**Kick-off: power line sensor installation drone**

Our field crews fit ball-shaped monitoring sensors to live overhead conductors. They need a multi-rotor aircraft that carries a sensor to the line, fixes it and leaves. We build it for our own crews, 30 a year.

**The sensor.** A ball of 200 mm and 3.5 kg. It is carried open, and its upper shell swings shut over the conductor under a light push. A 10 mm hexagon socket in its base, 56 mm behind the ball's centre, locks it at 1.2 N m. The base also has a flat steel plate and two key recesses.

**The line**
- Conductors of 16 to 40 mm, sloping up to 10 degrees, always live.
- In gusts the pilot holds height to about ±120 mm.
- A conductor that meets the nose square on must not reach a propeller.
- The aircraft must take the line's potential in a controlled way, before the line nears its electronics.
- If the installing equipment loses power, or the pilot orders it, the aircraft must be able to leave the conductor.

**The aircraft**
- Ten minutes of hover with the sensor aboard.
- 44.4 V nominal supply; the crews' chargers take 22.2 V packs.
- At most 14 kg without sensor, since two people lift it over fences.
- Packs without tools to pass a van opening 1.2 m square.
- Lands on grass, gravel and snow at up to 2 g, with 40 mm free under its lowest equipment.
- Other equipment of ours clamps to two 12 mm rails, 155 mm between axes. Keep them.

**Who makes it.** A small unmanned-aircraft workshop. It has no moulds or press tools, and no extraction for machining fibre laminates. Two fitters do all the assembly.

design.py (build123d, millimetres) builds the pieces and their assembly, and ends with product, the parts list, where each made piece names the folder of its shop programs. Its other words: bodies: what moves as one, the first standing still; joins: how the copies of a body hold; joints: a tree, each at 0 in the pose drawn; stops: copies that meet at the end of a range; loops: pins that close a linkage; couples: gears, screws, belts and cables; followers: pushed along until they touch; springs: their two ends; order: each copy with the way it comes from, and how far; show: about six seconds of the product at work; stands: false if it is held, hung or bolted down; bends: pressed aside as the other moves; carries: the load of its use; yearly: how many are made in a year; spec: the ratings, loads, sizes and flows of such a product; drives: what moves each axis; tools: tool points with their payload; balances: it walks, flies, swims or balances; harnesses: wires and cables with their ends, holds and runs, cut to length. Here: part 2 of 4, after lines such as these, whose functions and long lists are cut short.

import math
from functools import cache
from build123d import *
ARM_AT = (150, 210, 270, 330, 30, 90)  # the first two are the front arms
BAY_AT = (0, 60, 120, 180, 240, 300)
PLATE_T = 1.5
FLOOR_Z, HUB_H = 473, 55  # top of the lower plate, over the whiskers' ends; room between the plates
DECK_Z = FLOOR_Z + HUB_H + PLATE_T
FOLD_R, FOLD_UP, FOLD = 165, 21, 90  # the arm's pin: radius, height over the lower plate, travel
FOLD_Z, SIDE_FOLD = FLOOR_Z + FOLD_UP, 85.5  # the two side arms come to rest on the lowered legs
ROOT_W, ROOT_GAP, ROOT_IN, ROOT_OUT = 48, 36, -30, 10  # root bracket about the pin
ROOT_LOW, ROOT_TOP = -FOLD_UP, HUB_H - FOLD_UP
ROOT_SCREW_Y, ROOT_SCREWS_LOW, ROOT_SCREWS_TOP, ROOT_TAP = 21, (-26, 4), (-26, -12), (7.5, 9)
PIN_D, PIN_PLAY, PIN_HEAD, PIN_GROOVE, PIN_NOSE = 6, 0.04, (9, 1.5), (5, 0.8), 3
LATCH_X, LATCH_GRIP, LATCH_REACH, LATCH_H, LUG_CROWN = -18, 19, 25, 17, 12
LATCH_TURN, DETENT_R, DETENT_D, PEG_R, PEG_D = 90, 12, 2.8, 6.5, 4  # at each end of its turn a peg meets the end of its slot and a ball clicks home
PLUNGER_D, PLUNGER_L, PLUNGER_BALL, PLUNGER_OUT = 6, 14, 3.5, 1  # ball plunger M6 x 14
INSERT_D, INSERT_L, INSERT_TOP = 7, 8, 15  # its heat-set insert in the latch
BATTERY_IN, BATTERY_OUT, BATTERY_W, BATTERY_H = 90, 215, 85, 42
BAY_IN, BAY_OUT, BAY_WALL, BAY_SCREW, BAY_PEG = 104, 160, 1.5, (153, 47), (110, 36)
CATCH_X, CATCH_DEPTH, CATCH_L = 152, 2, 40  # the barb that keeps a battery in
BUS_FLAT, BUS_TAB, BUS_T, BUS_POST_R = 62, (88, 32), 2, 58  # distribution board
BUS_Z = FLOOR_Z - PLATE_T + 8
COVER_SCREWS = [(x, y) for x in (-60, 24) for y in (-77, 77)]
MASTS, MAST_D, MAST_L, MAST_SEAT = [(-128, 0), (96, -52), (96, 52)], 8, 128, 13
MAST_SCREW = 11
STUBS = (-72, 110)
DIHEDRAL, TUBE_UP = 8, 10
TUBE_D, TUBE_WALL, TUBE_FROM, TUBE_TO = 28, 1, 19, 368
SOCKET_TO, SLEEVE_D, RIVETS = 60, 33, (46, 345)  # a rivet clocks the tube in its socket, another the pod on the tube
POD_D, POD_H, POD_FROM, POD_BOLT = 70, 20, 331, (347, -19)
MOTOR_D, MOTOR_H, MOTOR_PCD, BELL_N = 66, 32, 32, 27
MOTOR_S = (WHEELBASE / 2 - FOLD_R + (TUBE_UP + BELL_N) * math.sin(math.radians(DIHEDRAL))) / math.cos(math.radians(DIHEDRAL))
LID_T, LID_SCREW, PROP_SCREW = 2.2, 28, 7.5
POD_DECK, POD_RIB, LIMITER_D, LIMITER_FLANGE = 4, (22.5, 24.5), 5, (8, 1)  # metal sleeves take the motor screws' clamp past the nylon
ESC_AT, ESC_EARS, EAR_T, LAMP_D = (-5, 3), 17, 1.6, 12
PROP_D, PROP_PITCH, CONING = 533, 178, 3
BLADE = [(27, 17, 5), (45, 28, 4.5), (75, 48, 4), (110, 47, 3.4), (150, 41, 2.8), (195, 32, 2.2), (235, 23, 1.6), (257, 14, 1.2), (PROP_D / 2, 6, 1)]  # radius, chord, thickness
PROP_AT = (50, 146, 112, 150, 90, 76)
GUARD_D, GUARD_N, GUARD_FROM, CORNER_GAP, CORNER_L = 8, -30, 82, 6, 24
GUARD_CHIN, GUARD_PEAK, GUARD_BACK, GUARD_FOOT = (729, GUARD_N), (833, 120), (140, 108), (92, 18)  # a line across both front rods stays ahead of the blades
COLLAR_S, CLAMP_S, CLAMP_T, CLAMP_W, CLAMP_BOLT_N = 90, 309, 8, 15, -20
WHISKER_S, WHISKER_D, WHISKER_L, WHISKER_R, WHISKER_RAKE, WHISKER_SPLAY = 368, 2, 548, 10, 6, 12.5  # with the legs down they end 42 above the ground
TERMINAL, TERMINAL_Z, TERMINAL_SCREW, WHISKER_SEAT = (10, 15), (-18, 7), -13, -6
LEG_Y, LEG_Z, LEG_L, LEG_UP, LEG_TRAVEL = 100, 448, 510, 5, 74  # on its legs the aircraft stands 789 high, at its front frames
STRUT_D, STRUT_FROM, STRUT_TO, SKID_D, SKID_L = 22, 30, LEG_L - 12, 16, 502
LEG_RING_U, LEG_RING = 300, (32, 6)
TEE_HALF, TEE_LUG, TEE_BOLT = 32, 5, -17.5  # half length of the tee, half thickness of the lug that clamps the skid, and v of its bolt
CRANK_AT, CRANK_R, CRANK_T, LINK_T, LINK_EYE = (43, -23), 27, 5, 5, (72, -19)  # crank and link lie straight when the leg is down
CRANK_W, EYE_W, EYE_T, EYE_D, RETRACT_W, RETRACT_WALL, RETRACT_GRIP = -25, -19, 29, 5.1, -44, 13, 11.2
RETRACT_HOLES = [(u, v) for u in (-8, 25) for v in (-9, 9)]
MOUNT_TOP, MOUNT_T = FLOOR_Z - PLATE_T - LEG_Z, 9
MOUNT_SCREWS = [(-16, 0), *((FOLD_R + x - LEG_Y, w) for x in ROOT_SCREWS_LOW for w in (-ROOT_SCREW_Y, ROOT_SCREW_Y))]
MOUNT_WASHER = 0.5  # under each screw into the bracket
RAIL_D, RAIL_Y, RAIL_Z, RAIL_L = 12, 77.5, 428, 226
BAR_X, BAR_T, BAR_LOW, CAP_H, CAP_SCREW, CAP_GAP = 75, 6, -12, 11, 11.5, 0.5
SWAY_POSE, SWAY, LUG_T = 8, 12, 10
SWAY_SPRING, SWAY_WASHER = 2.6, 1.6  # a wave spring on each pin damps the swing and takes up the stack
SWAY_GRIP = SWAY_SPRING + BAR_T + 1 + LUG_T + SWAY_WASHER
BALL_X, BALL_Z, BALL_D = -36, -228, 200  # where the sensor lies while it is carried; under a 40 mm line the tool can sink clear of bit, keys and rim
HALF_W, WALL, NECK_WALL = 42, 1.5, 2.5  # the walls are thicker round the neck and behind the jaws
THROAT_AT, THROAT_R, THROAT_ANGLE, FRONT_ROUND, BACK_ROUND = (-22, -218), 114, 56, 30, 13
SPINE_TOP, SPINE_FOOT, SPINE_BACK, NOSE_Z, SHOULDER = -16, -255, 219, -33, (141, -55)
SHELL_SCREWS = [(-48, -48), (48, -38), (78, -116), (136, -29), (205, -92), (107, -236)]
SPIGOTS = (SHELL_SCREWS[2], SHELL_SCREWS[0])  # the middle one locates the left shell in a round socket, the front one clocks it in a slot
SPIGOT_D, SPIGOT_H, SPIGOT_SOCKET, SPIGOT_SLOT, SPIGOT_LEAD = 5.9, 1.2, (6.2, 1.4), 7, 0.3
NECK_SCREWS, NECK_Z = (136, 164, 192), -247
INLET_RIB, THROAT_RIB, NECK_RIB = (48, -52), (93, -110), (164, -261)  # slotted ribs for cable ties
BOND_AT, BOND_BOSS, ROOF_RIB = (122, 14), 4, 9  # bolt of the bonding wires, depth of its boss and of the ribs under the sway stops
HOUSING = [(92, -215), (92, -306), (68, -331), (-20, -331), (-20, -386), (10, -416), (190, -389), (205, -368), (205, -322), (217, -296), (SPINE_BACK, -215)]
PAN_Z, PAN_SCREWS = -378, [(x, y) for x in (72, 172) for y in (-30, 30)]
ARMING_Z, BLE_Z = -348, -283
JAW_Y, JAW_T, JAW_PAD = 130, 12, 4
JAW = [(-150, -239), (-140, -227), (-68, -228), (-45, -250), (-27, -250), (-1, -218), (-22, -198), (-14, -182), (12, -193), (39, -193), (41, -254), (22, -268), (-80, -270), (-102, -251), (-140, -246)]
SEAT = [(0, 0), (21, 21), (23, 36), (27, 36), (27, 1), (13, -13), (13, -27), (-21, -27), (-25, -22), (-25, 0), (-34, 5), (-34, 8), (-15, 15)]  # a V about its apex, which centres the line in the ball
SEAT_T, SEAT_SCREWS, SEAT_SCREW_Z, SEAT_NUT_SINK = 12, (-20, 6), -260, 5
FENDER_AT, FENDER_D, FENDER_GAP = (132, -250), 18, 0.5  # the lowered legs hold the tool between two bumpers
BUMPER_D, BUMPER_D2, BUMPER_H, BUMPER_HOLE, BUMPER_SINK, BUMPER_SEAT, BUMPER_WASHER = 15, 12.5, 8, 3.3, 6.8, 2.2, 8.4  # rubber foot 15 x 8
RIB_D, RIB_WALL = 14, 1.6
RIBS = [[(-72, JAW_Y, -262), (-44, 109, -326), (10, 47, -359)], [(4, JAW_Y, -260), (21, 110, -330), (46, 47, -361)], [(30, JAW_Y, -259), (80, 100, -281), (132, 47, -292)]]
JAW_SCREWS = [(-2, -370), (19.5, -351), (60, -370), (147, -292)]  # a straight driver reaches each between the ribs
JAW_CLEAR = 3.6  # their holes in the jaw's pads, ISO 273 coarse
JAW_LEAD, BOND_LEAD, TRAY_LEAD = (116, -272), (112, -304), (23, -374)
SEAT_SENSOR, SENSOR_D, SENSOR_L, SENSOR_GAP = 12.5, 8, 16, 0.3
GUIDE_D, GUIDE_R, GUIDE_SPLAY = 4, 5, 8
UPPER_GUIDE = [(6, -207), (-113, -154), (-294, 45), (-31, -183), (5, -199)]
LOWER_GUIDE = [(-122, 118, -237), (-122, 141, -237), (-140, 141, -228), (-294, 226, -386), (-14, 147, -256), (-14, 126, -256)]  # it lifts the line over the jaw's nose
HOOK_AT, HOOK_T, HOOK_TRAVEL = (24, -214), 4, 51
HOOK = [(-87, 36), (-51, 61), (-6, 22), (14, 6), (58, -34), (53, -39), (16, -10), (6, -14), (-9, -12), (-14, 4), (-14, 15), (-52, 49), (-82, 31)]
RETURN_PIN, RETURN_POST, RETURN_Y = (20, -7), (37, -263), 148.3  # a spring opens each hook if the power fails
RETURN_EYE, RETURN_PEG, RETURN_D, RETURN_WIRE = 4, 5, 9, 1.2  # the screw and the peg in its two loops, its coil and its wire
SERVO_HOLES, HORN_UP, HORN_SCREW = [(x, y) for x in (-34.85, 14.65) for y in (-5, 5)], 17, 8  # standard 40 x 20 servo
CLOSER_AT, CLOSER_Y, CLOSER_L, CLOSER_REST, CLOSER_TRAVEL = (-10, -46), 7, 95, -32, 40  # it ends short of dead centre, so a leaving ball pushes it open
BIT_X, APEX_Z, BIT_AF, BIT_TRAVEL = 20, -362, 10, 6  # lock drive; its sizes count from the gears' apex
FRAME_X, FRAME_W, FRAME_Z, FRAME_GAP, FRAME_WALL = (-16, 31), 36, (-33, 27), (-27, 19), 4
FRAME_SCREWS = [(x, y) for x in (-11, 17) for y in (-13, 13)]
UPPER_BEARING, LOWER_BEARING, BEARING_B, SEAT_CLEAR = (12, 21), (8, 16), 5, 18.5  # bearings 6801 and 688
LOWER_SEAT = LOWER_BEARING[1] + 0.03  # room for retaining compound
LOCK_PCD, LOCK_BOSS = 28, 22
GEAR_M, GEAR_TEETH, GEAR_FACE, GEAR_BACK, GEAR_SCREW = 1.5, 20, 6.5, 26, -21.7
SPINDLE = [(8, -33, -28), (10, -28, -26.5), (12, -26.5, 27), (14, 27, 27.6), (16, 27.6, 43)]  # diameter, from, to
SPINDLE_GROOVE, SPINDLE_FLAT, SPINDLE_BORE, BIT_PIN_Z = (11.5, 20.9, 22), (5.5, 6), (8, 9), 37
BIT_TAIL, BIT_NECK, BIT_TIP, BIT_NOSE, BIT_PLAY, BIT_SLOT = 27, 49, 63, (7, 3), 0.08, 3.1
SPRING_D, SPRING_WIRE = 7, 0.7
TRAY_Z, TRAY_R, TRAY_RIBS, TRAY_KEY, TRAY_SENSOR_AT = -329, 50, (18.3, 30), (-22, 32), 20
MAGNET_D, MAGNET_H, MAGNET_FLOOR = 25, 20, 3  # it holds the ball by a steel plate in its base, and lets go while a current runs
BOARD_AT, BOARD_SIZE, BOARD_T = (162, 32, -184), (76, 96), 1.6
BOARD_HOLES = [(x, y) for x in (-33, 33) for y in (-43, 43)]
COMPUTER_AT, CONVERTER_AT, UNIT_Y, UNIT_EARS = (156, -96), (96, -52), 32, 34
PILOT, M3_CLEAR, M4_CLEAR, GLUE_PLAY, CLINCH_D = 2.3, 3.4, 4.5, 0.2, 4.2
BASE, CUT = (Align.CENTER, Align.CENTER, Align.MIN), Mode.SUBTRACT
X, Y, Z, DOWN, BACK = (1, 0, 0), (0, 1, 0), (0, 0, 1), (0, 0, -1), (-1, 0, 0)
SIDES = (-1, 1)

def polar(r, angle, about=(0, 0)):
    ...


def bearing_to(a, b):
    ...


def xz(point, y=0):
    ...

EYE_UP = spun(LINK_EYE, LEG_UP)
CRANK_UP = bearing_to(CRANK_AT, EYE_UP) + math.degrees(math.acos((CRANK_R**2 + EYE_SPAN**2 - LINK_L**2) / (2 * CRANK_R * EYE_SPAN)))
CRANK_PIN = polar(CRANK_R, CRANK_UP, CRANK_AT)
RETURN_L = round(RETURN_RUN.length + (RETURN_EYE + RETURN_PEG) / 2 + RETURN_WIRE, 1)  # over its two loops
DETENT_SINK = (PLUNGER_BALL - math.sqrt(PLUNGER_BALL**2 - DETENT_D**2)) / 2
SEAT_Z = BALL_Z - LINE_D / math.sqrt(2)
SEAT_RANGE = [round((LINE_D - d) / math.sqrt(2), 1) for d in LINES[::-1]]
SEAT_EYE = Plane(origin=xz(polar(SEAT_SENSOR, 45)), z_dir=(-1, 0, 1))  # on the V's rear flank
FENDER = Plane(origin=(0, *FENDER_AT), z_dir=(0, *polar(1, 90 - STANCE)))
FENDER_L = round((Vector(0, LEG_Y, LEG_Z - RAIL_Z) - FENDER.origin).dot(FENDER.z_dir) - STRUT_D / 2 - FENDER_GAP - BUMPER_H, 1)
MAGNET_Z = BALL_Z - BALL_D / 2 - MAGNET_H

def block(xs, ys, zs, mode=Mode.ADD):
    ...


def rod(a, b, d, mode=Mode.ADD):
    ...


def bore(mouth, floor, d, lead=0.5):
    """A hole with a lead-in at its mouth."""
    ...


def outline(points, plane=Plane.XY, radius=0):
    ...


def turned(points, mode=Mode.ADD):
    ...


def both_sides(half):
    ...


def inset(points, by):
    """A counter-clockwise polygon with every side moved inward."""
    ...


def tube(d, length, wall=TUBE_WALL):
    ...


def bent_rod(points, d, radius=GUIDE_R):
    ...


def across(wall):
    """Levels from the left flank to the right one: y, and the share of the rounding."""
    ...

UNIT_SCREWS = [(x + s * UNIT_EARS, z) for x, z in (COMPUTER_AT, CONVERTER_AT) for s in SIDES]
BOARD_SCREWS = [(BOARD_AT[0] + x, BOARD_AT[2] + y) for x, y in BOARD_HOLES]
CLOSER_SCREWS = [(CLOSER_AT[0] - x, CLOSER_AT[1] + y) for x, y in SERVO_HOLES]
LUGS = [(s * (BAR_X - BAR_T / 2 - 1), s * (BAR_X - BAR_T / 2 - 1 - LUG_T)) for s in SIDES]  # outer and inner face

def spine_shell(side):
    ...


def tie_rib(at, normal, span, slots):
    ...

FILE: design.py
def make_right_shell():
    with BuildPart() as shell:
        add(spine_shell(1))
        add(tie_rib(INLET_RIB, Z, (0, HALF_W - 1), (4, 12)))
        add(tie_rib(THROAT_RIB, X, (0, HALF_W - 1), (4, 12, 20, 28)))
        for outer, inner in LUGS:
            with BuildSketch(Plane.YZ.offset(outer)):
                Circle(10)
                Polygon((-10, 0), (-6, SPINE_TOP + 3), (0, SPINE_TOP + 0.4), (0, SPINE_TOP - 1), (22, SPINE_TOP - 1), (9, 4), align=None)
            extrude(amount=inner - outer)
            bore((outer, 0, 0), (inner, 0, 0), 8, 0.3)
        for at in SPIGOTS:
            rod(xz(at, 0), xz(at, -SPIGOT_H), SPIGOT_D)
        for at in SHELL_SCREWS:
            bore(xz(at, -SPIGOT_H if at in SPIGOTS else 0), xz(at, 11), PILOT, 0.3)
        for at in UNIT_SCREWS + BOARD_SCREWS:
            bore(xz(at, UNIT_Y), xz(at, UNIT_Y + 8.6), PILOT, 0.3)
        for at in CLOSER_SCREWS:
            bore(xz(at, CLOSER_Y), xz(at, CLOSER_Y + 9), PILOT, 0.3)
        rod((*BOND_AT, SPINE_TOP), (*BOND_AT, SPINE_TOP - BOND_BOSS), 3.2, CUT)
    return shell.part


@cache
def housing_body(wall):
    with BuildPart() as body:
        loft([outline(inset(HOUSING, BACK_ROUND * share + wall), Plane.XZ.offset(-y), 10) for y, share in across(wall)])
        block((-50, 250), (-60, 60), (SPINE_FOOT - 2 * wall, -200), CUT)
    return body.part


def housing_room():
    """The hollow of the lower housing and its pan, less their bosses."""
    with BuildPart() as room:
        add(housing_body(WALL))
        block((BIT_X - 17, BIT_X + 32), (-19, 19), (APEX_Z + FRAME_Z[1], TRAY_Z), CUT)
        for x, y in PAN_SCREWS:
            block((x - 5, x + 5), (y - math.copysign(5, y), math.copysign(HALF_W, y)), (PAN_Z + 12, -420), CUT)
        for at, s in [(at, s) for at in JAW_SCREWS for s in SIDES]:
            rod(xz(at, s * 31), xz(at, s * HALF_W), 8, CUT)
        for s in SIDES:
            block((-10, 77), (s * (HALF_W - NECK_WALL), s * HALF_W), (PAN_Z, -340), CUT)
            block((100, 158), (s * (HALF_W - NECK_WALL), s * HALF_W), (-310, SPINE_FOOT), CUT)
        block((201, 210), (-12, 12), (ARMING_Z - 12, ARMING_Z + 12), CUT)
        block((214, 222), (-8, 8), (BLE_Z - 8, BLE_Z + 8), CUT)
    return room.part


@cache
def housing_skin():
    with BuildPart() as skin:
        add(housing_body(0))
        extrude(outline([(-8, -20), (50, -20), (50, 20), (-8, 20)], Plane.XY.offset(TRAY_Z), 4), -5)
        rod((202, 0, ARMING_Z), (206, 0, ARMING_Z), 20)
        rod((215, 0, BLE_Z), (218.5, 0, BLE_Z), 14)
        add(housing_room(), mode=CUT)
    return skin.part


def make_lower_housing():
    with BuildPart() as housing:
        add(housing_skin())
        block((-50, 250), (-60, 60), (PAN_Z, -450), CUT)
        extrude(outline([(112, -28), (206, -28), (206, 28), (112, 28)], Plane.XY.offset(SPINE_FOOT), 8), -4, mode=CUT)
        add(tie_rib(NECK_RIB, X, (1 - HALF_W, HALF_W - 1), range(-28, 21, 8)))
        for s in SIDES:
            inner = HALF_W - NECK_WALL - 0.1
            extrude(outline([(s * 31, SPINE_FOOT), (s * inner, SPINE_FOOT), (s * inner, NECK_Z + 5), (s * (inner - 1), NECK_Z + 6), (s * 31, NECK_Z + 6)], Plane.YZ.offset(NECK_SCREWS[0] - 6)), NECK_SCREWS[-1] - NECK_SCREWS[0] + 12)
            for x in NECK_SCREWS:
                bore((x, s * inner, NECK_Z), (x, s * 30, NECK_Z), PILOT, 0.3)
            for at in JAW_SCREWS:
                bore(xz(at, s * HALF_W), xz(at, s * 30), PILOT, 0.3)
            bore(xz(JAW_LEAD, s * HALF_W), xz(JAW_LEAD, s * 36), 10)
            bore(xz(BOND_LEAD, s * HALF_W), xz(BOND_LEAD, s * 36), 4)
            with BuildSketch(Plane.XZ.offset(-s * HALF_W)):
                with Locations((132, -340)):
                    SlotOverall(44, 9)
                with Locations((136, -359)):
                    SlotOverall(30, 4)
            extrude(amount=WALL + 0.5, both=True, mode=CUT)
        bore((BIT_X, 0, TRAY_Z), (BIT_X, 0, TRAY_Z - 4), 24)
        rod((BIT_X, 0, TRAY_Z), (BIT_X, 0, TRAY_Z - 8), SEAT_CLEAR, CUT)
        for x, y in FRAME_SCREWS:
            rod((BIT_X + x, y, TRAY_Z), (BIT_X + x, y, TRAY_Z - 8), M3_CLEAR, CUT)
        for x, y in PAN_SCREWS:
            bore((x, y, PAN_Z), (x, y, PAN_Z + 11), PILOT, 0.3)
        with BuildSketch(Plane.YZ.offset(-24)):
            SlotCenterPoint((TRAY_LEAD[0], PAN_Z), TRAY_LEAD, 5)  # the leads of magnet and tray sensor
        extrude(amount=12, mode=CUT)
        bore((206, 0, ARMING_Z), (198, 0, ARMING_Z), 12.3)
        bore((218.5, 0, BLE_Z), (212, 0, BLE_Z), 6.3)
    return housing.part


def make_belly_pan():
    with BuildPart() as pan:
        add(housing_skin())
        block((-50, 250), (-60, 60), (PAN_Z, -200), CUT)
        for x, y in PAN_SCREWS:
            rod((x, y, PAN_Z), (x, y, PAN_Z - 3), 3.2, CUT)
            rod((x, y, PAN_Z - 3), (x, y, -420), 6.5, CUT)
    return pan.part


def under_ball(depth):
    """A point on the tray sensor's axis, which aims at the ball's centre."""
    return Vector(BALL_X, *polar(BALL_D / 2 + depth, TRAY_SENSOR_AT - 90, (0, BALL_Z)))


def make_tray():
    ball, r, floor = (BALL_X, 0, BALL_Z), BALL_D / 2, MAGNET_Z - MAGNET_FLOOR
    with BuildPart() as tray:
        with Locations(ball):
            Sphere(r + 3, rotation=(90, 0, 0))
        with Locations((BALL_X, 0, floor)):
            Cylinder(TRAY_R, 60, align=BASE, mode=Mode.INTERSECT)
            Cylinder(MAGNET_D / 2 + 2.2, 30, align=BASE)
        extrude(outline([(-14, -32), (6, -32), (48, -19), (48, 19), (6, 32), (-14, 32)], Plane.XY.offset(TRAY_Z), 3), 4)
        for y, (front, back) in zip(TRAY_RIBS, ((-78, 40), (-72, 8))):
            for s in SIDES:
                extrude(outline([(front, -316), (front, -320), (-50, -333), (-24, -333), (-20, TRAY_Z), (back, TRAY_Z), (back, -325), (4, -315)], Plane.XZ.offset(s * y)), 1.25, both=True)
        rod(under_ball(13), under_ball(1), SENSOR_D + 5)
        with Locations(ball):
            Sphere(r, rotation=(90, 0, 0), mode=CUT)
        for s in SIDES:
            with Locations((BALL_X + TRAY_KEY[0], s * TRAY_KEY[1], BALL_Z - math.sqrt(r**2 - math.hypot(*TRAY_KEY) ** 2) - 2)):
                Cone(4, 2.5, 8, align=BASE)  # keys that keep the ball from turning
        bore(under_ball(13), under_ball(-2), SENSOR_D + GLUE_PLAY)
        rod((BALL_X, 0, MAGNET_Z), ball, MAGNET_D + 0.4, CUT)
        rod((BALL_X, 0, floor), ball, M4_CLEAR, CUT)
        block((BALL_X - 2.5, BALL_X + 2.5), (0, MAGNET_D / 2 + 3.5), (MAGNET_Z, BALL_Z), CUT)  # for the magnet's leads, and a drain
        rod((BIT_X, 0, TRAY_Z), (BIT_X, 0, -290), 19, CUT)
        for x, y in FRAME_SCREWS:
            rod((BIT_X + x, y, TRAY_Z), (BIT_X + x, y, TRAY_Z + 4), M3_CLEAR, CUT)
            rod((BIT_X + x, y, TRAY_Z + 4), (BIT_X + x, y, -290), 6.5, CUT)
    return tray.part


def rib(points, d, span=(0, 1), mode=Mode.ADD):
    with BuildLine(mode=Mode.PRIVATE):
        arc = ThreePointArc(*points).trim(*span)
    with BuildSketch(Plane(origin=arc @ 0, z_dir=arc % 0), mode=Mode.PRIVATE) as section:
        Circle(d / 2)
    sweep(section.sketch, arc, mode=mode)
    return arc


@cache
def make_right_jaw():
    inner, outer, (hx, hz) = JAW_Y - JAW_T / 2, JAW_Y + JAW_T / 2, HOOK_AT
    with BuildPart() as jaw:
        extrude(outline(JAW, Plane.XZ.offset(-JAW_Y), 3), JAW_T / 2, both=True)
        chamfer([edge for face in jaw.faces().filter_by(Plane.XZ) for edge in face.edges()], 1)
        for points in RIBS:
            rib(points, RIB_D)
            rod((points[2][0], HALF_W, points[2][2]), (points[2][0], HALF_W + 9, points[2][2]), RIB_D + 4)
        rod(RIBS[1][1], RIBS[2][1], 9)
        rod(RIBS[0][1], RIBS[1][1], 7)
        for points in RIBS:
            hollow = rib(points, RIB_D - 2 * RIB_WALL, (0.12, 0.88), CUT)
            for at in (0.04, 0.96):
                rod(hollow @ at, hollow @ at + (hollow.arc_center - hollow @ at).normalized() * (RIB_D / 2 + 1), 4, CUT)  # lets the powder out
        for pad in ([(-7, -375), (65, -375), (65, -346), (-7, -346)], [(121, -303), (153, -303), (153, -281), (121, -281)]):
            extrude(outline(pad, Plane.XZ.offset(-HALF_W), 5), -JAW_PAD)
        for at in JAW_SCREWS:
            rod(xz(at, HALF_W), xz(at, HALF_W + JAW_PAD), JAW_CLEAR, CUT)
        extrude(outline([(hx - 12.5, hz - 33), (hx + 12.5, hz - 33), (hx + 12.5, hz + 12.5), (hx - 12.5, hz + 12.5)], Plane.XZ.offset(-inner), 3), 17)  # servo pod
        block((hx - 10.3, hx + 10.3), (outer + 2, outer - 27.2), (hz - 30.6, hz + 10.4), CUT)
        block((hx + 5, hx + 14), (inner - 17, outer - 16), (hz - 30.6, hz - 18), CUT)  # its lead, and the groove that this slides down
        block((hx, hx + 13), (outer - 17, outer), (hz - 27.5, hz - 20.5), CUT)
        block((hx - 11, hx + 11), (outer, outer + 4), (hz - 39, hz + 18), CUT)
        for x, y in SERVO_HOLES:
            bore((hx + y, outer, hz + x), (hx + y, outer - 9, hz + x), PILOT, 0.3)
        extrude(outline([(-104, -236), (-72, -236), (-62, -247), (-66, -251), (-86, -251)], Plane.XZ.offset(-outer), 2), 8, mode=CUT)
        with BuildSketch(Plane.XZ.offset(-outer)):
            with Locations(*[(BALL_X + x, SEAT_SCREW_Z) for x in SEAT_SCREWS]):
                RegularPolygon(2.85, 6, major_radius=False)
        extrude(amount=SEAT_NUT_SINK, mode=CUT)
        for x in SEAT_SCREWS:
            rod((BALL_X + x, inner, SEAT_SCREW_Z), (BALL_X + x, outer, SEAT_SCREW_Z), 3.2, CUT)
        with Locations(FENDER):
            Cone(FENDER_D / 2, BUMPER_D / 2, FENDER_L, align=BASE)
        rod(FENDER.offset(4).origin, FENDER.offset(FENDER_L - 8).origin, BUMPER_D - 3, CUT)
        rod(FENDER.offset(-12).origin, FENDER.offset(5).origin, 4, CUT)  # lets the powder out
        bore(FENDER.offset(FENDER_L).origin, FENDER.offset(FENDER_L - 9).origin, PILOT, 0.3)
        for end, toward in ((UPPER_PATH[0], UPPER_PATH[1]), (UPPER_PATH[-1], UPPER_PATH[-2])):
            rod(spot(GUIDE[1], end), spot(GUIDE[1], end + (toward - end).normalized() * 34), GUIDE_D + GLUE_PLAY, CUT)
        for (x, y, z), (_, bend, _) in (LOWER_GUIDE[:2], LOWER_GUIDE[:-3:-1]):
            rod((x, y - 2, z), (x, bend - GUIDE_R, z), GUIDE_D + 7)
            bore((x, bend - GUIDE_R, z), (x, y, z), GUIDE_D + GLUE_PLAY)
        with BuildSketch(Plane.XZ.offset(-outer)):
            SlotCenterPoint((RIBS[2][0][0], RIBS[2][0][2]), RETURN_POST, 9)
        extrude(amount=JAW_T / 2)
        collar, head = (RETURN_Y + s * (RETURN_D / 2 + 0.2) for s in SIDES)
        for d, start, stop in ((8, outer, collar), (RETURN_PEG, collar, head), (6.4, head, head + 1.8)):
            rod(xz(RETURN_POST, start), xz(RETURN_POST, stop), d)
    return jaw.part


def make_left_jaw():
    with BuildPart() as jaw:
        add(make_right_jaw())
        mirror(about=Plane.XZ, mode=Mode.REPLACE)
    return jaw.part


def make_line_seat():
    low, high = SEAT_RANGE
    with BuildPart() as seat:
        with BuildSketch(Plane.XZ):
            add(outline(SEAT, radius=1.2))
            with Locations(*[(x, SEAT_SCREW_Z - SEAT_Z - (low + high) / 2) for x in SEAT_SCREWS]):
                SlotOverall(high - low + 3, M3_CLEAR, rotation=90, mode=CUT)
        extrude(amount=SEAT_T / 2, both=True)
        bore(SEAT_EYE.origin, SEAT_EYE.offset(-SENSOR_GAP - SENSOR_L).origin, SENSOR_D + GLUE_PLAY, 0.3)
        with Locations(Pos(SEAT_EYE.offset(-SENSOR_L - 1).origin) * Rot(0, 45, 0)):
            Box(4, SEAT_T, 5, mode=CUT)  # the sensor's lead
    return seat.part


UPPER_PATH = [xz(p) for p in UPPER_GUIDE]
LOWER_PATH = {s: [Vector(x, s * y, z) for x, y, z in LOWER_GUIDE] for s in SIDES}


def make_upper_guide():
    return bent_rod(UPPER_PATH, GUIDE_D)


def make_left_lower_guide():
    return bent_rod(LOWER_PATH[-1], GUIDE_D)


def make_right_lower_guide():
    return bent_rod(LOWER_PATH[1], GUIDE_D)


def make_line_hook():
    with BuildPart() as hook:
        with BuildSketch():
            add(outline(HOOK, radius=2.5))
            with GridLocations(0, 2 * HORN_SCREW, 1, 2):
                Circle(M3_CLEAR / 2, mode=CUT)
            Circle(3.1, mode=CUT)
            with Locations(RETURN_PIN):
                Circle(1.5, mode=CUT)
        extrude(amount=HOOK_T)
    return hook.part


def make_hook_spring():
    return tube(RETURN_D, RETURN_L, RETURN_WIRE)


def make_closer_lever():
    tip = polar(CLOSER_L, CLOSER_REST)
    with BuildPart() as lever:
        with BuildSketch():
            Circle(13.5)
            SlotCenterPoint((tip[0] / 2, tip[1] / 2), tip, 12)
            with GridLocations(2 * HORN_SCREW, 0, 2, 1):
                Circle(M3_CLEAR / 2, mode=CUT)
            Circle(3.1, mode=CUT)
            with Locations(tip):
                Circle(M4_CLEAR / 2, mode=CUT)
        extrude(amount=HOOK_T)
    return lever.part


def make_drive_frame():
    (front, back), (low, top), half = FRAME_X, FRAME_Z, FRAME_W / 2
    with BuildPart() as frame:
        block(FRAME_X, (-half, half), FRAME_Z)
        block((front, back - FRAME_WALL), (-half, half), FRAME_GAP, CUT)
        bore((0, 0, top), (0, 0, top - BEARING_B), UPPER_BEARING[1], 0.3)
        rod((0, 0, top), (0, 0, 0), SEAT_CLEAR, CUT)
        rod((0, 0, low), (0, 0, 0), LOWER_SEAT, CUT)
        rod((0, 0, 0), (back, 0, 0), LOCK_BOSS + 0.1, CUT)
        for y, z in LOCK_HOLES:
            rod((0, y, z), (back, y, z), M3_CLEAR, CUT)
        for x, y in FRAME_SCREWS:
            rod((x, y, top), (x, y, 0), 3, CUT)
    return frame.part


LOCK_HOLES = [polar(LOCK_PCD / 2, 45 + 90 * k) for k in range(4)]


def make_lock_spindle():
    groove_d, groove_from, groove_to = SPINDLE_GROOVE
    top = SPINDLE[-1][2]
    with BuildPart() as spindle:
        turned([(0, SPINDLE[0][1]), *((d / 2, z) for d, a, b in SPINDLE for z in (a, b)), (0, top)])
        rims = spindle.edges().filter_by(GeomType.CIRCLE)
        chamfer([e for e in rims if (round(2 * e.radius), round(e.arc_center.Z, 1)) in (SPINDLE[0][:2], SPINDLE[2][:2], SPINDLE[-1][::2])], 0.5)
        turned([(groove_d / 2, groove_from), (8, groove_from), (8, groove_to), (groove_d / 2, groove_to)], CUT)
        rod((0, 0, top), (0, 0, SPINDLE_BORE[1]), SPINDLE_BORE[0], CUT)
        rod((-9, 0, BIT_PIN_Z), (9, 0, BIT_PIN_Z), 3, CUT)
        block((-SPINDLE_FLAT[0], -8), (-8, 8), (GEAR_SCREW - SPINDLE_FLAT[1] / 2, GEAR_SCREW + SPINDLE_FLAT[1] / 2), CUT)
    return spindle.part


def make_lock_bit():
    r = (SPINDLE_BORE[0] - BIT_PLAY) / 2
    with BuildPart() as bit:
        turned([(0, BIT_TAIL), (r - 0.5, BIT_TAIL), (r, BIT_TAIL + 0.5), (r, BIT_NECK), (6, BIT_NECK), (6, BIT_TIP - BIT_NOSE[1]), (BIT_NOSE[0] / 2, BIT_TIP), (0, BIT_TIP)])
        with BuildSketch():
            RegularPolygon(BIT_AF / 2, 6, major_radius=False)
        extrude(amount=BIT_TIP, mode=Mode.INTERSECT)
        with BuildSketch(Plane.YZ):
            with Locations((0, BIT_PIN_Z + BIT_TRAVEL / 2)):
                SlotOverall(BIT_TRAVEL + 3, BIT_SLOT, rotation=90)
        extrude(amount=6, both=True, mode=CUT)
    return bit.part


def make_bit_spring():
    return tube(SPRING_D, BIT_TAIL - SPINDLE_BORE[1], SPRING_WIRE)


def make_tool_board():
    with BuildPart() as board:
        with BuildSketch():
            RectangleRounded(*BOARD_SIZE, 3)
            with Locations(*BOARD_HOLES):
                Circle(1.6, mode=CUT)
        extrude(amount=BOARD_T)
    return board.part


# Bought units

MOTOR_HOLES = [polar(MOTOR_PCD / 2, 45 + 90 * k) for k in range(4)]


def make_motor_base():
    with BuildPart() as base:
        turned([(4.05, 0), (28, 0), (30, 2), (30, 5), (10, 5), (10, 25), (4.05, 25)])
        rod((0, 0, 7), (0, 0, 19), 14, CUT)  # between its two ball bearings
        for x, y in MOTOR_HOLES:
            rod((x, y, 0), (x, y, 5), 3, CUT)
    return base.part


def make_motor_stator():
    with BuildPart() as stator:
        turned([(10, 12), (18, 12), (18, 22), (10, 22)])
        with Locations((0, 0, 17)):
            with PolarLocations(23.5, 24):
                Box(12.6, 4, 14)
    return stator.part


def make_motor_bell():
    r = MOTOR_D / 2
    with BuildPart() as bell:
        turned([(0, 1), (4, 1), (4, 25.05), (6, 25.05), (6, 26), (r - 2.5, 26), (r - 2.5, 6), (r - 1, 6), (r, 7), (r, 26), (r - 2, 28.5), (15, MOTOR_H), (0, MOTOR_H)])
        with Locations((0, 0, 25.5)):
            with PolarLocations(23, 8):
                Cylinder(5.5, 8, align=BASE, mode=CUT)
        for s in SIDES:
            rod((0, s * PROP_SCREW, MOTOR_H), (0, s * PROP_SCREW, MOTOR_H - 5.6), 3, CUT)
        rod((0, 0, MOTOR_H), (0, 0, MOTOR_H + 3), 4)
    return bell.part


def blade_section(r, chord, thick):
    twist = math.degrees(math.atan(PROP_PITCH / (2 * math.pi * max(r, 75)))) * min((r - BLADE[0][0]) / 25, 1)
    middle = (r, -0.1 * max(chord - 17, 0), 5.7 + (r - BLADE[0][0]) * math.tan(math.radians(CONING)))
    with BuildSketch(Plane(origin=middle, x_dir=(0, *polar(1, twist)), z_dir=X)) as section:
        with BuildLine():
            for s in SIDES:
                ThreePointArc((s * chord / 2, -0.3 * thick), (0, s * thick / 2), (-s * chord / 2, -0.3 * thick))
        make_face()
    return section.sketch


@cache
def make_propeller_ccw():
    with BuildPart() as prop:
        blade = loft([blade_section(*row) for row in BLADE])
        add(blade.rotate(Axis.Z, 180))
        for z, t in ((0, 3), (8.5, 2.5)):
            with BuildSketch(Plane.XY.offset(z)):
                SlotOverall(60, 24)
            extrude(amount=t)
        block((-5, 5), (-11.5, 11.5), (3, 8.5))
        for s in SIDES:
            rod((s * 20, 0, 3), (s * 20, 0, 8.5), 23)  # each blade folds about this bolt
            rod((s * 20, 0, 11), (s * 20, 0, 14), 7)
            rod((0, s * PROP_SCREW, 0), (0, s * PROP_SCREW, 11), 3.2, CUT)
        bore((0, 0, 0), (0, 0, 4), 4.05, 0.3)
    return prop.part


def make_propeller_cw():
    with BuildPart() as prop:
        add(make_propeller_ccw())
        mirror(about=Plane.XZ, mode=Mode.REPLACE)
    return prop.part


def case(length, width, height, radius=3, fins=0, ears=0):
    """The closed case of an electronic unit, standing on z = 0."""
    with BuildPart() as unit:
        with BuildSketch():
            RectangleRounded(length, width, radius)
        extrude(amount=height)
        chamfer(unit.faces().sort_by(Axis.Z)[-1].edges(), 0.6)
        if fins:
            with Locations((0, 0, height)):
                with GridLocations(4, 0, fins, 1):
                    Box(2, width, height / 2, mode=CUT)
        if ears:
            with BuildSketch():
                SlotOverall(2 * ears + 9, 9)
                with GridLocations(2 * ears, 0, 2, 1):
                    Circle(1.6, mode=CUT)
            extrude(amount=EAR_T)
    return unit.part


def make_speed_controller():
    with BuildPart() as controller:
        add(case(36, 26, 7, 2, fins=7))
        with BuildSketch():
            SlotOverall(2 * ESC_EARS + 6, 6, rotation=90)
            with GridLocations(0, 2 * ESC_EARS, 1, 2):
                Circle(1.2, mode=CUT)
        extrude(amount=EAR_T)
        rod((-ESC_AT[0], 0, 3), (-ESC_AT[0], 0, ESC_AT[1] + POD_H / 2 + 2), LAMP_D)  # lens of the position lamp
        fillet(controller.edges().sort_by(Axis.Z)[-1], 2)
    return controller.part


def make_flight_controller():
    return case(42, 64, 19)


def make_inertial_unit():
    return case(26, 34, 17)


def make_radio():
    return case(56, 26, 15, fins=9)


def make_computer():
    return case(60, 48, 20, fins=7, ears=UNIT_EARS)


def make_converter():
    return case(58, 36, 20, fins=7, ears=UNIT_EARS)


SOCKET_R, SOCKET_Z = (70, 97), BUS_Z + BUS_T - FLOOR_Z

def make_battery():
    half = BATTERY_W / 2 - BAY_WALL
    with BuildPart() as battery:
        block((BAY_OUT, BATTERY_OUT), (-BATTERY_W / 2, BATTERY_W / 2), (0.5, BATTERY_H + 0.5))
        fillet(battery.edges().filter_by(Axis.X) + battery.faces().sort_by(Axis.X)[-1].edges(), 3)
        body = [(BATTERY_IN, 12 - half), (BATTERY_IN + 12, -half), (BAY_OUT, -half)]
        extrude(outline([*body, *((x, -y) for x, y in body[::-1])], Plane.XY.offset(2)), BATTERY_H - 3)
        chamfer(battery.faces().sort_by(Axis.X)[0].edges().filter_by(Axis.Y), 2)
        block((BATTERY_IN, SOCKET_R[1]), (-8, 8), (SOCKET_Z - 0.2, SOCKET_Z + 8.2), CUT)
        block((CATCH_X - 0.3, CATCH_X + 6), (-9, 9), (BATTERY_H - CATCH_DEPTH - 1.2, BATTERY_H), CUT)
        rod((BATTERY_OUT - 0.8, 24, 21), (BATTERY_OUT, 24, 21), 14, CUT)  # its button
        with Locations((BATTERY_OUT, -10, 21)):
            with GridLocations(0, 9, 1, 4):
                Box(1.2, 3, 12, mode=CUT)  # its charge lamps
    return battery.part


def make_battery_socket():
    with BuildPart() as socket:
        block(SOCKET_R, (-7.8, 7.8), (SOCKET_Z, SOCKET_Z + 8))
        chamfer(socket.faces().sort_by(Axis.X)[-1].edges(), 0.8)
    return socket.part


def make_satellite_receiver():
    with BuildPart() as receiver:
        turned([(0, 0), (29.5, 0), (29.5, 4), (26, 7.5), (16, 10), (0, 10.5)])
    return receiver.part


def make_stub_aerial():
    with BuildPart() as aerial:
        turned([(0, 0), (7, 0), (7, 20), (11, 23), (11, 60), (9.5, 61.5), (0, 61.5)])
        rod((0, 0, 0), (0, 0, 8), 3, CUT)
    return aerial.part


def make_whip_aerial():
    with BuildPart() as aerial:
        block((-7, -4), (-5, 5), (-4, 4))
        rod((-4, 0, 0), (0, 0, 0), 6.3)
        extrude(outline([(0, 9), (0, -8), (12, -52), (20, -52), (21, 4)], Plane.XZ, 2), 4, both=True)
        with Locations(Plane(origin=(14, 0, 2), z_dir=(0.11, 0, -1))):
            Cone(6, 2, 168, align=BASE)
    return aerial.part


def make_sensor_aerial():
    with BuildPart() as aerial:
        rod((-10, 0, 0), (0, 0, 0), 6)
        rod((0, 0, 0), (11, 0, 0), 12)
        with Locations(Plane(origin=(5.5, 0, 0), z_dir=(0, 0, -1))):
            Cone(5.2, 4, 44, align=BASE)
    return aerial.part


def make_arming_switch():
    with BuildPart() as switch:
        turned([(0, -22), (5.3, -22), (5.3, -13), (6, -13), (6, 0), (8.5, 0), (8.5, 3), (5.5, 4), (5.5, 11), (4, 12.5), (0, 12.5)])
    return switch.part


def make_camera():
    with BuildPart() as camera:
        block((0, 22), (-12, 12), (-11, 11))
        rod((0, 0, 0), (-6, 0, 0), 14)
        bore((-6, 0, 0), (-5, 0, 0), 10)
    return camera.part


def make_proximity_switch():
    with BuildPart() as switch:
        Cylinder(SENSOR_D / 2, SENSOR_L, align=BASE)
    return switch.part


def make_ball_magnet():
    with BuildPart() as magnet:
        Cylinder(MAGNET_D / 2, MAGNET_H, align=BASE)
        turned([(5, MAGNET_H - 0.4), (11, MAGNET_H - 0.4), (11, MAGNET_H), (5, MAGNET_H)], CUT)  # the potted coil
        rod((0, 0, 0), (0, 0, 9), 4, CUT)
    return magnet.part


def make_bumper():
    with BuildPart() as foot:
        with Locations((0, 0, -BUMPER_H / 2)):
            Cone(BUMPER_D2 / 2, BUMPER_D / 2, BUMPER_H)
        fillet(foot.edges().group_by(Axis.Z)[0], 0.08 * BUMPER_H + 0.3)
        with Locations((0, 0, -BUMPER_H / 2)):
            Cylinder(BUMPER_HOLE / 2, BUMPER_H, mode=CUT)
        with Locations((0, 0, -(BUMPER_H + BUMPER_SEAT) / 2)):
            Cylinder(BUMPER_SINK / 2, BUMPER_H - BUMPER_SEAT, mode=CUT)
        with Locations((0, 0, 0.5 - BUMPER_SEAT)):
            Cylinder(BUMPER_WASHER / 2, 1, mode=CUT)  # the washer, moulded in
    return foot.part


def make_bumper_washer():
    with BuildPart() as washer:
        with Locations((0, 0, 0.5 - BUMPER_SEAT)):
            Cylinder(BUMPER_WASHER / 2, 1)
            Cylinder(BUMPER_HOLE / 2, 1, mode=CUT)
    return washer.part


def make_latch_insert():
    return round_part([(PLUNGER_D / 2, -INSERT_L), (INSERT_D / 2, -INSERT_L), (INSERT_D / 2, 0), (PLUNGER_D / 2, 0)])


def make_plunger_body():
    with BuildPart() as body:
        rod((0, 0, 0), (0, 0, PLUNGER_L), PLUNGER_D)
        chamfer(body.edges().filter_by(GeomType.CIRCLE), 0.5)
        rod((0, 0, 0), (0, 0, 0.2), PLUNGER_BALL - 0.1, CUT)  # rolled in, keeps the ball
        rod((0, 0, 0.2), (0, 0, 8.6), PLUNGER_BALL + 0.1, CUT)
        block((-PLUNGER_D, PLUNGER_D), (-0.5, 0.5), (PLUNGER_L - 1.2, PLUNGER_L), CUT)
    return body.part


def make_plunger_ball():
    with BuildPart() as ball:
        with Locations((0, 0, PLUNGER_BALL / 2 - PLUNGER_OUT)):
            Sphere(PLUNGER_BALL / 2)
    return ball.part


def make_retract_case():
    with BuildPart() as retract:
        block((-14.5, 31.5), (-16, 16), (-25, 0))
        fillet(retract.edges().filter_by(Axis.Z), 3)
        rod((31, 0, -12.5), (62.5, 0, -12.5), 24.4)
        rod((0, 0, 0), (0, 0, 0.8), 10)
        rod((0, 0, 1), (0, 0, -22), 6.1, CUT)
        for u, v in RETRACT_HOLES:
            rod((u, v, 0), (u, v, -6), 3, CUT)
    return retract.part


def make_retract_shaft():
    with BuildPart() as shaft:
        turned([(0, -21.95), (3, -21.95), (3, 18), (2.5, 18.5), (0, 18.5)])
        block((-4, -2.5), (-3, 3), (7.5, 19), CUT)
    return shaft.part


def make_servo_case():
    with BuildPart() as servo:
        block((-30.3, 10.1), (-10, 10), (-26.7, 10))
        fillet(servo.edges().filter_by(Axis.Z), 1)
        with BuildSketch():
            with Locations((-10.1, 0)):
                RectangleRounded(54.5, 19, 1.6)
            with Locations(*SERVO_HOLES):
                Circle(1.7, mode=CUT)
        extrude(amount=2.5)
        rod((0, 0, 10), (0, 0, 11.6), 13)
        rod((0, 0, 11.6), (0, 0, 2), 6, CUT)
    return servo.part


def make_servo_horn():
    with BuildPart() as horn:
        turned([(0, 2.05), (2.95, 2.05), (2.95, 12.5), (11, 12.5), (11, HORN_UP), (3, HORN_UP), (3, HORN_UP + 2), (2.5, HORN_UP + 2.5), (0, HORN_UP + 2.5)])
        for s in SIDES:
            rod((s * HORN_SCREW, 0, 12), (s * HORN_SCREW, 0, HORN_UP), 3, CUT)
    return horn.part


def make_closer_pad():
    with BuildPart() as pad:
        Cylinder(7.5, 20, align=BASE)
        fillet(pad.edges().sort_by(Axis.Z)[-1], 2)
        rod((0, 0, 0), (0, 0, 6), 4, CUT)
    return pad.part


def make_lock_motor():
    with BuildPart() as motor:
        turned([(0, -110), (16, -110), (17, -109), (17, -96.5), (17.9, -96.5), (17.9, -40), (17, -40), (17, -39.5), (18, -39.5), (18, 0), (LOCK_BOSS / 2, 0), (LOCK_BOSS / 2, 2.5), (4.05, 2.5), (4.05, -14), (0, -14)])
        for x, y in LOCK_HOLES:
            rod((x, y, 0), (x, y, -7), 3, CUT)
    return motor.part


def make_lock_motor_shaft():
    with BuildPart() as shaft:
        turned([(0, -13.95), (4, -13.95), (4, 19.5), (3.5, 20), (0, 20)])
        block((-5, -3), (-4, 4), (5, 20), CUT)
    return shaft.part


def tooth_section(size):
    """A mitre gear's tooth on the back cone, shrunk toward the apex by size."""
    cone, teeth, angle = GEAR_M * GEAR_TEETH / math.sqrt(2), GEAR_TEETH * math.sqrt(2), math.radians(20)
    flank = []
    for h in (-1.6, -0.8, -0.4, 0, 0.5, 1):
        r = cone + h * GEAR_M
        roll = math.acos(min(cone * math.cos(angle) / r, 1))
        flank.append(((r * (math.pi / 2 / teeth + math.tan(angle) - angle - math.tan(roll) + roll) - 0.06) * size, h * GEAR_M * size))
    pitch_point = Vector(1, 0, -1).normalized() * cone * size
    return outline(both_sides(flank), Plane(origin=pitch_point, x_dir=(0, 1, 0), z_dir=(1, 0, -1)))


def mitre_gear(bore_d):
    """The cones' apex is the origin, and the hub lies toward -z."""
    r, root = GEAR_M * GEAR_TEETH / 2, 1.25 * GEAR_M / math.sqrt(2)
    toe = 1 - GEAR_FACE / (r * math.sqrt(2))
    with BuildPart() as gear:
        tooth = loft([tooth_section(0.995), tooth_section(toe + 0.005)], mode=Mode.PRIVATE)
        turned([(bore_d / 2, -GEAR_BACK), (10, -GEAR_BACK), (10, -r - 3), (r - 3, -r - 3), (r - root, -r - root), ((r - root) * toe, (-r - root) * toe), (bore_d / 2, (-r - root) * toe)])
        with PolarLocations(0, GEAR_TEETH):
            add(tooth)
        rod((0, 0, GEAR_SCREW), (-11, 0, GEAR_SCREW), 4, CUT)
    return gear.part


def make_motor_gear():
    return mitre_gear(8)


def make_spindle_gear():
    return mitre_gear(UPPER_BEARING[0])


def make_skid_foot():
    with BuildPart() as foot:
        with BuildSketch(Plane.XZ):
            with BuildLine():
                Polyline((0, 6), (0, -36), (9.5, -36), (13, -13))
                ThreePointArc((13, -13), (11.5, 0), (4, 6))
                Line((4, 6), (0, 6))
            make_face()
        revolve(axis=Axis.Z)
        rod((0, 0, -36), (0, 0, 0), SKID_D - 0.5, CUT)
    return foot.part


def make_leg_ring():
    with BuildPart() as collar:
        add(ring(STRUT_D - 0.5, *LEG_RING))
        fillet(collar.edges().filter_by(GeomType.CIRCLE).group_by(SortBy.RADIUS)[-1], 2)
    return collar.part


# Standard parts

def ring(bore_d, outer_d, height):
    return tube(outer_d, height, (outer_d - bore_d) / 2)


def round_part(points, key=0, key_top=0, key_depth=0):
    with BuildPart() as part:
        turned(points)
        if key:
            with BuildSketch(Plane.XY.offset(key_top)):
                RegularPolygon(key / 2, 6, major_radius=False)
            extrude(amount=-key_depth, mode=CUT)
    return part.part


def button_screw(length, d=3):
    head = [(r * d, z * d) for r, z in ((0.5, 0), (0.95, 0), (0.95, 0.08), (0.87, 0.22), (0.43, 0.55), (0, 0.55))]
    return round_part([(0, -length), (0.38 * d, -length), (d / 2, 0.12 * d - length), *head], (d + 1) / 2, 0.55 * d, 1.1)


def cap_screw(length):
    return round_part([(0, -length), (1.15, -length), (1.5, 0.36 - length), (1.5, 0), (2.75, 0), (2.75, 2.7), (2.5, 3), (0, 3)], 2.5, 3, 1.6)


def set_screw(d, length):
    return round_part([(0, -length), (0.38 * d, -length), (d / 2, 0.12 * d - length), (d / 2, 0), (0, 0)], d / 2, 0, 1.5)


def tapping_screw(d, length):
    return round_part([(0, -length), (0.1 * d, -length), (d / 2, 0.8 * d - length), (d / 2, 0), (0.95 * d, 0), (0.95 * d, 0.48 * d), (0.62 * d, 0.83 * d), (0, 0.83 * d)], 0.7 * d, 0.83 * d, 0.45 * d)


def shoulder_screw(d, length, thread, reach, head):
    top = length + d - 1
    return round_part([(0, -reach), (thread / 2, -reach), (thread / 2, 0), (d / 2, 0), (d / 2, length), (head / 2, length), (head / 2, top), (0, top)], d / 2, top, 2)


def nut(d, flats, height, collar=0):
    with BuildPart() as part:
        with BuildSketch():
            RegularPolygon(flats / 2, 6, major_radius=False)
        extrude(amount=height)
        if collar:
            rod((0, 0, height), (0, 0, collar), flats - 0.5)
        Hole(d / 2)
    return part.part


def make_motor_sleeve():
    flange_d, flange_t = LIMITER_FLANGE
    return round_part([(1.6, -POD_DECK), (LIMITER_D / 2, -POD_DECK), (LIMITER_D / 2, 0), (flange_d / 2, 0), (flange_d / 2, flange_t), (1.6, flange_t)])


def make_pin_clip():
    with BuildPart() as clip:
        with BuildSketch():
            Circle(5.5)
            Circle(PIN_GROOVE[0] / 2, mode=CUT)
            Rectangle(6, 4.1, align=(Align.MIN, Align.CENTER), mode=CUT)
        extrude(amount=0.7)
    return clip.part


def make_spindle_circlip():
    with BuildPart() as clip:
        add(ring(SPINDLE_GROOVE[0], 14.8, 1))
        block((0, 8), (-1, 1), (0, 1), CUT)
    return clip.part


def make_grommet():
    with BuildPart() as grommet:
        with Locations((0, 0, 1), (0, 0, -WALL - 1)):
            Cylinder(8, 2)
        fillet(grommet.edges(), 0.8)
        rod((0, 0, 0), (0, 0, -WALL), 12)
        Hole(4)
        fillet(grommet.edges().filter_by(GeomType.CIRCLE).group_by(SortBy.RADIUS)[1], 0.4)
    return grommet.part


def make_bit_pin():
    with BuildPart() as pin:
        turned([(0.9, 0), (1.2, 0), (1.5, 0.6), (1.5, 13.4), (1.2, 14), (0.9, 14)])
        block((-0.2, 0.2), (0, -2), (0, 14), CUT)
    return pin.part


def make_blind_rivet():
    grip = (SLEEVE_D - TUBE_D) / 2 + TUBE_WALL + 0.2
    return round_part([(0.8, -grip - 2.5), (1.6, -grip - 2.5), (2.2, -grip - 1), (2.2, -grip), (1.6, -grip), (1.6, 0), (3.2, 0), (2.4, 0.8), (0.8, 1)])


# Where the pieces stand

def facing(origin, z_dir, x_dir=None):
    return Plane(origin=origin, x_dir=x_dir, z_dir=z_dir).location


def spot(frame, point=(0, 0, 0)):
    return [round(v, 4) for v in (frame * Pos(*point)).position]


def way(frame, direction):
    return [round(v, 6) for v in (frame * Pos(*direction)).position - frame.position]


def guard_rod(start, end, gap=0):
    run = (xz(end) - xz(start)).normalized()
    return facing(xz(start) + run * gap, run)


UNDER_Z = FLOOR_Z - PLATE_T
ROOT = [Rot(0, 0, a) * Pos(FOLD_R, 0, FOLD_Z) for a in ARM_AT]
ARM = [root * Rot(0, -DIHEDRAL, 0) * Pos(0, 0, TUBE_UP) for root in ROOT]
POD = [arm * Pos(MOTOR_S, 0, 0) for arm in ARM]
MOTOR = [pod * Pos(0, 0, POD_H / 2) for pod in POD]
BELL = [motor * Rot(0, 0, a) for motor, a in zip(MOTOR, PROP_AT)]
LATCH = [root * Pos(LATCH_X, 0, ROOT_TOP + PLATE_T) for root in ROOT]
PLUNGER = [latch * Pos(-DETENT_R, 0, PLUNGER_OUT - DETENT_SINK) for latch in LATCH]
BAY = [Rot(0, 0, a) * Pos(0, 0, FLOOR_Z) for a in BAY_AT]
DECK = Pos(0, 0, DECK_Z)
MAST = [DECK * Pos(*m) * Rot(0, 0, bearing_to((0, 0), m)) for m in MASTS]
FRONT = ARM[:2]
COLLARS = [arm * facing((s, 0, 0), X, Y) for arm in FRONT for s in (COLLAR_S, CLAMP_S)]
FEELER = [arm * Pos(WHISKER_S, 0, GUARD_N) * Rot(s * WHISKER_SPLAY, 0, 0) for arm, s in zip(FRONT, SIDES)]
HIP = [Rot(0, 0, a) * facing((0, LEG_Y, LEG_Z), X, Y) for a in (180, 0)]
LEG = [hip * Rot(0, 0, LEG_UP) for hip in HIP]
RETRACT = [hip * Pos(*CRANK_AT, RETRACT_W) for hip in HIP]
CRANK = [hip * Pos(*CRANK_AT, CRANK_W - CRANK_T) * Rot(0, 0, CRANK_UP) for hip in HIP]
HINGE_PINS = [*(root * facing((0, ROOT_W / 2, 0), Y, (-1, 0, 0)) for root in ROOT), *(hip * facing((0, 0, ROOT_W / 2), Z, Y) for hip in HIP)]
SWAY_PINS = [facing((s * (BAR_X + BAR_T / 2 + SWAY_SPRING), 0, RAIL_Z), (s, 0, 0), DOWN) for s in SIDES]
TOOL = Pos(0, 0, RAIL_Z) * Rot(SWAY_POSE, 0, 0)
GUIDE = {s: Pos(0, s * JAW_Y, 0) * Rot(0, 0, -s * GUIDE_SPLAY) for s in SIDES}
SERVO = [*(TOOL * facing(xz(HOOK_AT, s * (JAW_Y + JAW_T / 2)), (0, s, 0), Z) for s in SIDES), TOOL * facing(xz(CLOSER_AT, CLOSER_Y), (0, -1, 0), (-1, 0, 0))]
CLOSER = TOOL * facing(xz(CLOSER_AT, CLOSER_Y - HORN_UP), (0, -1, 0), X)
CLOSER_TIP = CLOSER * Pos(*polar(CLOSER_L, CLOSER_REST))
APEX = TOOL * Pos(BIT_X, 0, APEX_Z)
LOCK_AXIS = APEX * facing((0, 0, 0), (-1, 0, 0), Y)
LOCK_SHAFT = LOCK_AXIS * Rot(0, 0, 180 / GEAR_TEETH)
BOARD = TOOL * facing(BOARD_AT, (0, -1, 0), X)
COMPUTER, CONVERTER = (TOOL * facing(xz(at, UNIT_Y), (0, -1, 0), X) for at in (COMPUTER_AT, CONVERTER_AT))
SEATS = [TOOL * Pos(BALL_X, s * (JAW_Y - (JAW_T + SEAT_T) / 2), SEAT_Z) for s in SIDES]
SEAT_BOLTS = [TOOL * facing((BALL_X + x, s * (JAW_Y - JAW_T / 2 - SEAT_T), SEAT_SCREW_Z), (0, -s, 0), X) for s in SIDES for x in SEAT_SCREWS]
SENSORS = [*(seat * SEAT_EYE.offset(-SENSOR_GAP - SENSOR_L).location for seat in SEATS), TOOL * Pos(under_ball(SENSOR_GAP + SENSOR_L)) * Rot(TRAY_SENSOR_AT, 0, 0)]
BUMPERS = [TOOL * Rot(0, 0, a) * FENDER.offset(FENDER_L).location * Rot(180, 0, 0) for a in (180, 0)]
MAGNET = TOOL * Pos(BALL_X, 0, MAGNET_Z)
SIDE_ARMS = (2, 5)  # a leg mount shares their lower screws

PLACES = {
    "Lower plate": [Pos(0, 0, UNDER_Z)],
    "Upper plate": [Pos(0, 0, DECK_Z - PLATE_T)],
    "Root bracket": ROOT,
    "Lower hub screw": [root * facing((x, s * ROOT_SCREW_Y, ROOT_LOW - PLATE_T), DOWN) for k, root in enumerate(ROOT) if k not in SIDE_ARMS for x in ROOT_SCREWS_LOW for s in SIDES],
    "Upper hub screw": [root * Pos(x, s * ROOT_SCREW_Y, ROOT_TOP + PLATE_T) for root in ROOT for x in ROOT_SCREWS_TOP for s in SIDES],
    "Hinge pin": HINGE_PINS,
    "Sway pin": SWAY_PINS,
    "Pin clip": [*(pin * Pos(0, 0, -ROOT_W - 0.85) for pin in HINGE_PINS), *(pin * Pos(0, 0, -SWAY_GRIP - 0.85) for pin in SWAY_PINS)],
    "Sway spring": [pin * Pos(0, 0, -SWAY_SPRING) for pin in SWAY_PINS],
    "Sway washer": [pin * Pos(0, 0, -SWAY_GRIP - 0.1) for pin in SWAY_PINS],
    "Latch": LATCH,
    "Latch washer": [latch * Pos(0, 0, 9.47) for latch in LATCH],
    "Latch screw": LATCH,
    "Latch insert": [latch * Pos(-DETENT_R, 0, INSERT_TOP) for latch in LATCH],
    "Plunger body": PLUNGER,
    "Plunger ball": PLUNGER,
    "Battery bay": BAY,
    "Bay screw": [bay * facing((BAY_SCREW[0], s * BAY_SCREW[1], -PLATE_T), DOWN) for bay in BAY for s in SIDES],
    "Battery": BAY,
    "Battery socket": BAY,
    "Standoff": [bay * Pos(BUS_POST_R, 0, -PLATE_T) for bay in BAY],
    "Distribution board": [Pos(0, 0, BUS_Z)],
    "Bus screw": [bay * Pos(BUS_POST_R, 0, SOCKET_Z) for bay in BAY],
    "Clinch nut": [*(facing((x, y, DECK_Z - PLATE_T), DOWN) for x, y in COVER_SCREWS), *(Pos(0, s * (LEG_Y + MOUNT_SCREWS[0][0]), FLOOR_Z) for s in SIDES)],
    "Flight controller": [DECK * Pos(-12, 0)],
    "Inertial unit": [DECK * Pos(-72, s * 36) for s in SIDES],
    "Radio": [DECK * Pos(-14, -51)],
    "Top cover": [DECK],
    "Cover screw": [DECK * Pos(x, y, 3) for x, y in COVER_SCREWS],
    "Mast foot": MAST,
    "Mast screw": [mast * facing((0, s * MAST_SCREW, -PLATE_T), DOWN) for mast in MAST for s in SIDES],
    "Mast": [mast * Pos(0, 0, MAST_SEAT) for mast in MAST],
    "Mast cap": [mast * Pos(0, 0, MAST_SEAT + MAST_L) for mast in MAST],
    "Satellite receiver": [mast * Pos(0, 0, MAST_SEAT + MAST_L + 3.5) for mast in MAST],
    "Stub aerial": [DECK * Pos(x, 0) for x in STUBS],
    "Aerial screw": [DECK * facing((x, 0, -PLATE_T), DOWN) for x in STUBS],
    "Arm socket": ROOT,
    "Arm tube": [arm * facing((TUBE_FROM, 0, 0), X, Z) for arm in ARM],
    "Blind rivet": [arm * Pos(s, 0, SLEEVE_D / 2) for arm in ARM for s in RIVETS],
    "Front pod": POD[:2],
    "Motor pod": POD[2:],
    "Pod bolt": [arm * facing(xz(POD_BOLT, 7), Y) for arm in ARM],
    "Pod nut": [arm * facing(xz(POD_BOLT, -7), (0, -1, 0), X) for arm in ARM],
    "Pod lid": [pod * Pos(0, 0, -POD_H / 2) for pod in POD],
    "Lid screw": [pod * facing((0, s * LID_SCREW, -POD_H / 2), DOWN) for pod in POD for s in SIDES],
    "Speed controller": [pod * facing(xz(ESC_AT), DOWN, X) for pod in POD],
    "Controller screw": [pod * facing((ESC_AT[0], s * ESC_EARS, ESC_AT[1] - EAR_T), DOWN) for pod in POD for s in SIDES],
    "Motor base": MOTOR,
    "Motor stator": MOTOR,
    "Motor bell": BELL,
    "Motor sleeve": [motor * facing((x, y, -POD_DECK), DOWN) for motor in MOTOR for x, y in MOTOR_HOLES],
    "Motor screw": [motor * facing((x, y, -POD_DECK - LIMITER_FLANGE[1]), DOWN) for motor in MOTOR for x, y in MOTOR_HOLES],
    "Propeller CCW": [bell * Pos(0, 0, MOTOR_H) for bell in BELL[::2]],
    "Propeller CW": [bell * Pos(0, 0, MOTOR_H) for bell in BELL[1::2]],
    "Propeller screw": [bell * Pos(0, s * PROP_SCREW, MOTOR_H + 11) for bell in BELL for s in SIDES],
    "Guard collar": COLLARS[::2],
    "Guard clamp": [collar * Pos(0, 0, -CLAMP_T / 2) for collar in COLLARS[1::2]],
    "Guard bolt": [collar * facing((CLAMP_W / 2, CLAMP_BOLT_N, 0), X) for collar in COLLARS],
    "Guard nut": [collar * facing((-CLAMP_W / 2, CLAMP_BOLT_N, 0), (-1, 0, 0), Z) for collar in COLLARS],
    "Guard lower rod": [arm * guard_rod((GUARD_FROM, GUARD_N), GUARD_CHIN) for arm in FRONT],
    "Guard front rod": [arm * guard_rod(GUARD_CHIN, GUARD_PEAK, CORNER_GAP) for arm in FRONT],
    "Guard top rod": [arm * guard_rod(GUARD_BACK, GUARD_PEAK, CORNER_GAP) for arm in FRONT],
    "Guard post": [arm * guard_rod(GUARD_FOOT, GUARD_BACK) for arm in FRONT],
    "Guard chin": [arm * Pos(xz(GUARD_CHIN)) for arm in FRONT],
    "Guard peak": [arm * Pos(xz(GUARD_PEAK)) for arm in FRONT],
    "Guard elbow": [arm * Pos(xz(GUARD_BACK)) for arm in FRONT],
    "Whisker terminal": FEELER,
    "Terminal screw": [feeler * facing((0, WHISKER_D / 2 + 5, TERMINAL_SCREW), Y) for feeler in FEELER],
    "Whisker": [feeler * Pos(0, 0, WHISKER_SEAT) for feeler in FEELER],
    "Leg mount": HIP,
    "Inner mount screw": [hip * facing((u, MOUNT_TOP - MOUNT_T, w), (0, -1, 0)) for hip in HIP for u, w in MOUNT_SCREWS[:1]],
    "Mount washer": [hip * facing((u, MOUNT_TOP - MOUNT_T, w), (0, -1, 0)) for hip in HIP for u, w in MOUNT_SCREWS[1:]],
    "Outer mount screw": [hip * facing((u, MOUNT_TOP - MOUNT_T - MOUNT_WASHER, w), (0, -1, 0)) for hip in HIP for u, w in MOUNT_SCREWS[1:]],
    "Retract case": RETRACT,
    "Retract shaft": [retract * Rot(0, 0, CRANK_UP) for retract in RETRACT],
    "Retract screw": [retract * Pos(u, v, RETRACT_GRIP) for retract in RETRACT for u, v in RETRACT_HOLES],
    "Leg crank": CRANK,
    "Crank screw": [crank * facing((-7.5, 0, CRANK_T / 2), (-1, 0, 0)) for crank in CRANK],
    "Leg link": [hip * Pos(*CRANK_PIN, CRANK_W + 0.5) * Rot(0, 0, bearing_to(CRANK_PIN, EYE_UP)) for hip in HIP],
    "Link screw": [hip * Pos(*CRANK_PIN, CRANK_W) for hip in HIP],
    "Eye screw": [hip * Pos(*EYE_UP, EYE_W - 0.5) for hip in HIP],
    "Leg knuckle": LEG,
    "Leg strut": [leg * facing((STRUT_FROM, 0, 0), X) for leg in LEG],
    "Leg ring": [leg * facing((LEG_RING_U, 0, 0), X) for leg in LEG],
    "Skid tee": [leg * Pos(LEG_L, 0, 0) for leg in LEG],
    "Skid": [leg * Pos(LEG_L, 0, -SKID_L / 2) for leg in LEG],
    "Skid bolt": [leg * facing((LEG_L + TEE_LUG, TEE_BOLT, 0), X) for leg in LEG],
    "Skid nut": [leg * facing((LEG_L - TEE_LUG, TEE_BOLT, 0), BACK, Z) for leg in LEG],
    "Skid foot": [leg * facing((LEG_L, 0, s * SKID_L / 2), (0, 0, s)) for leg in LEG for s in SIDES],
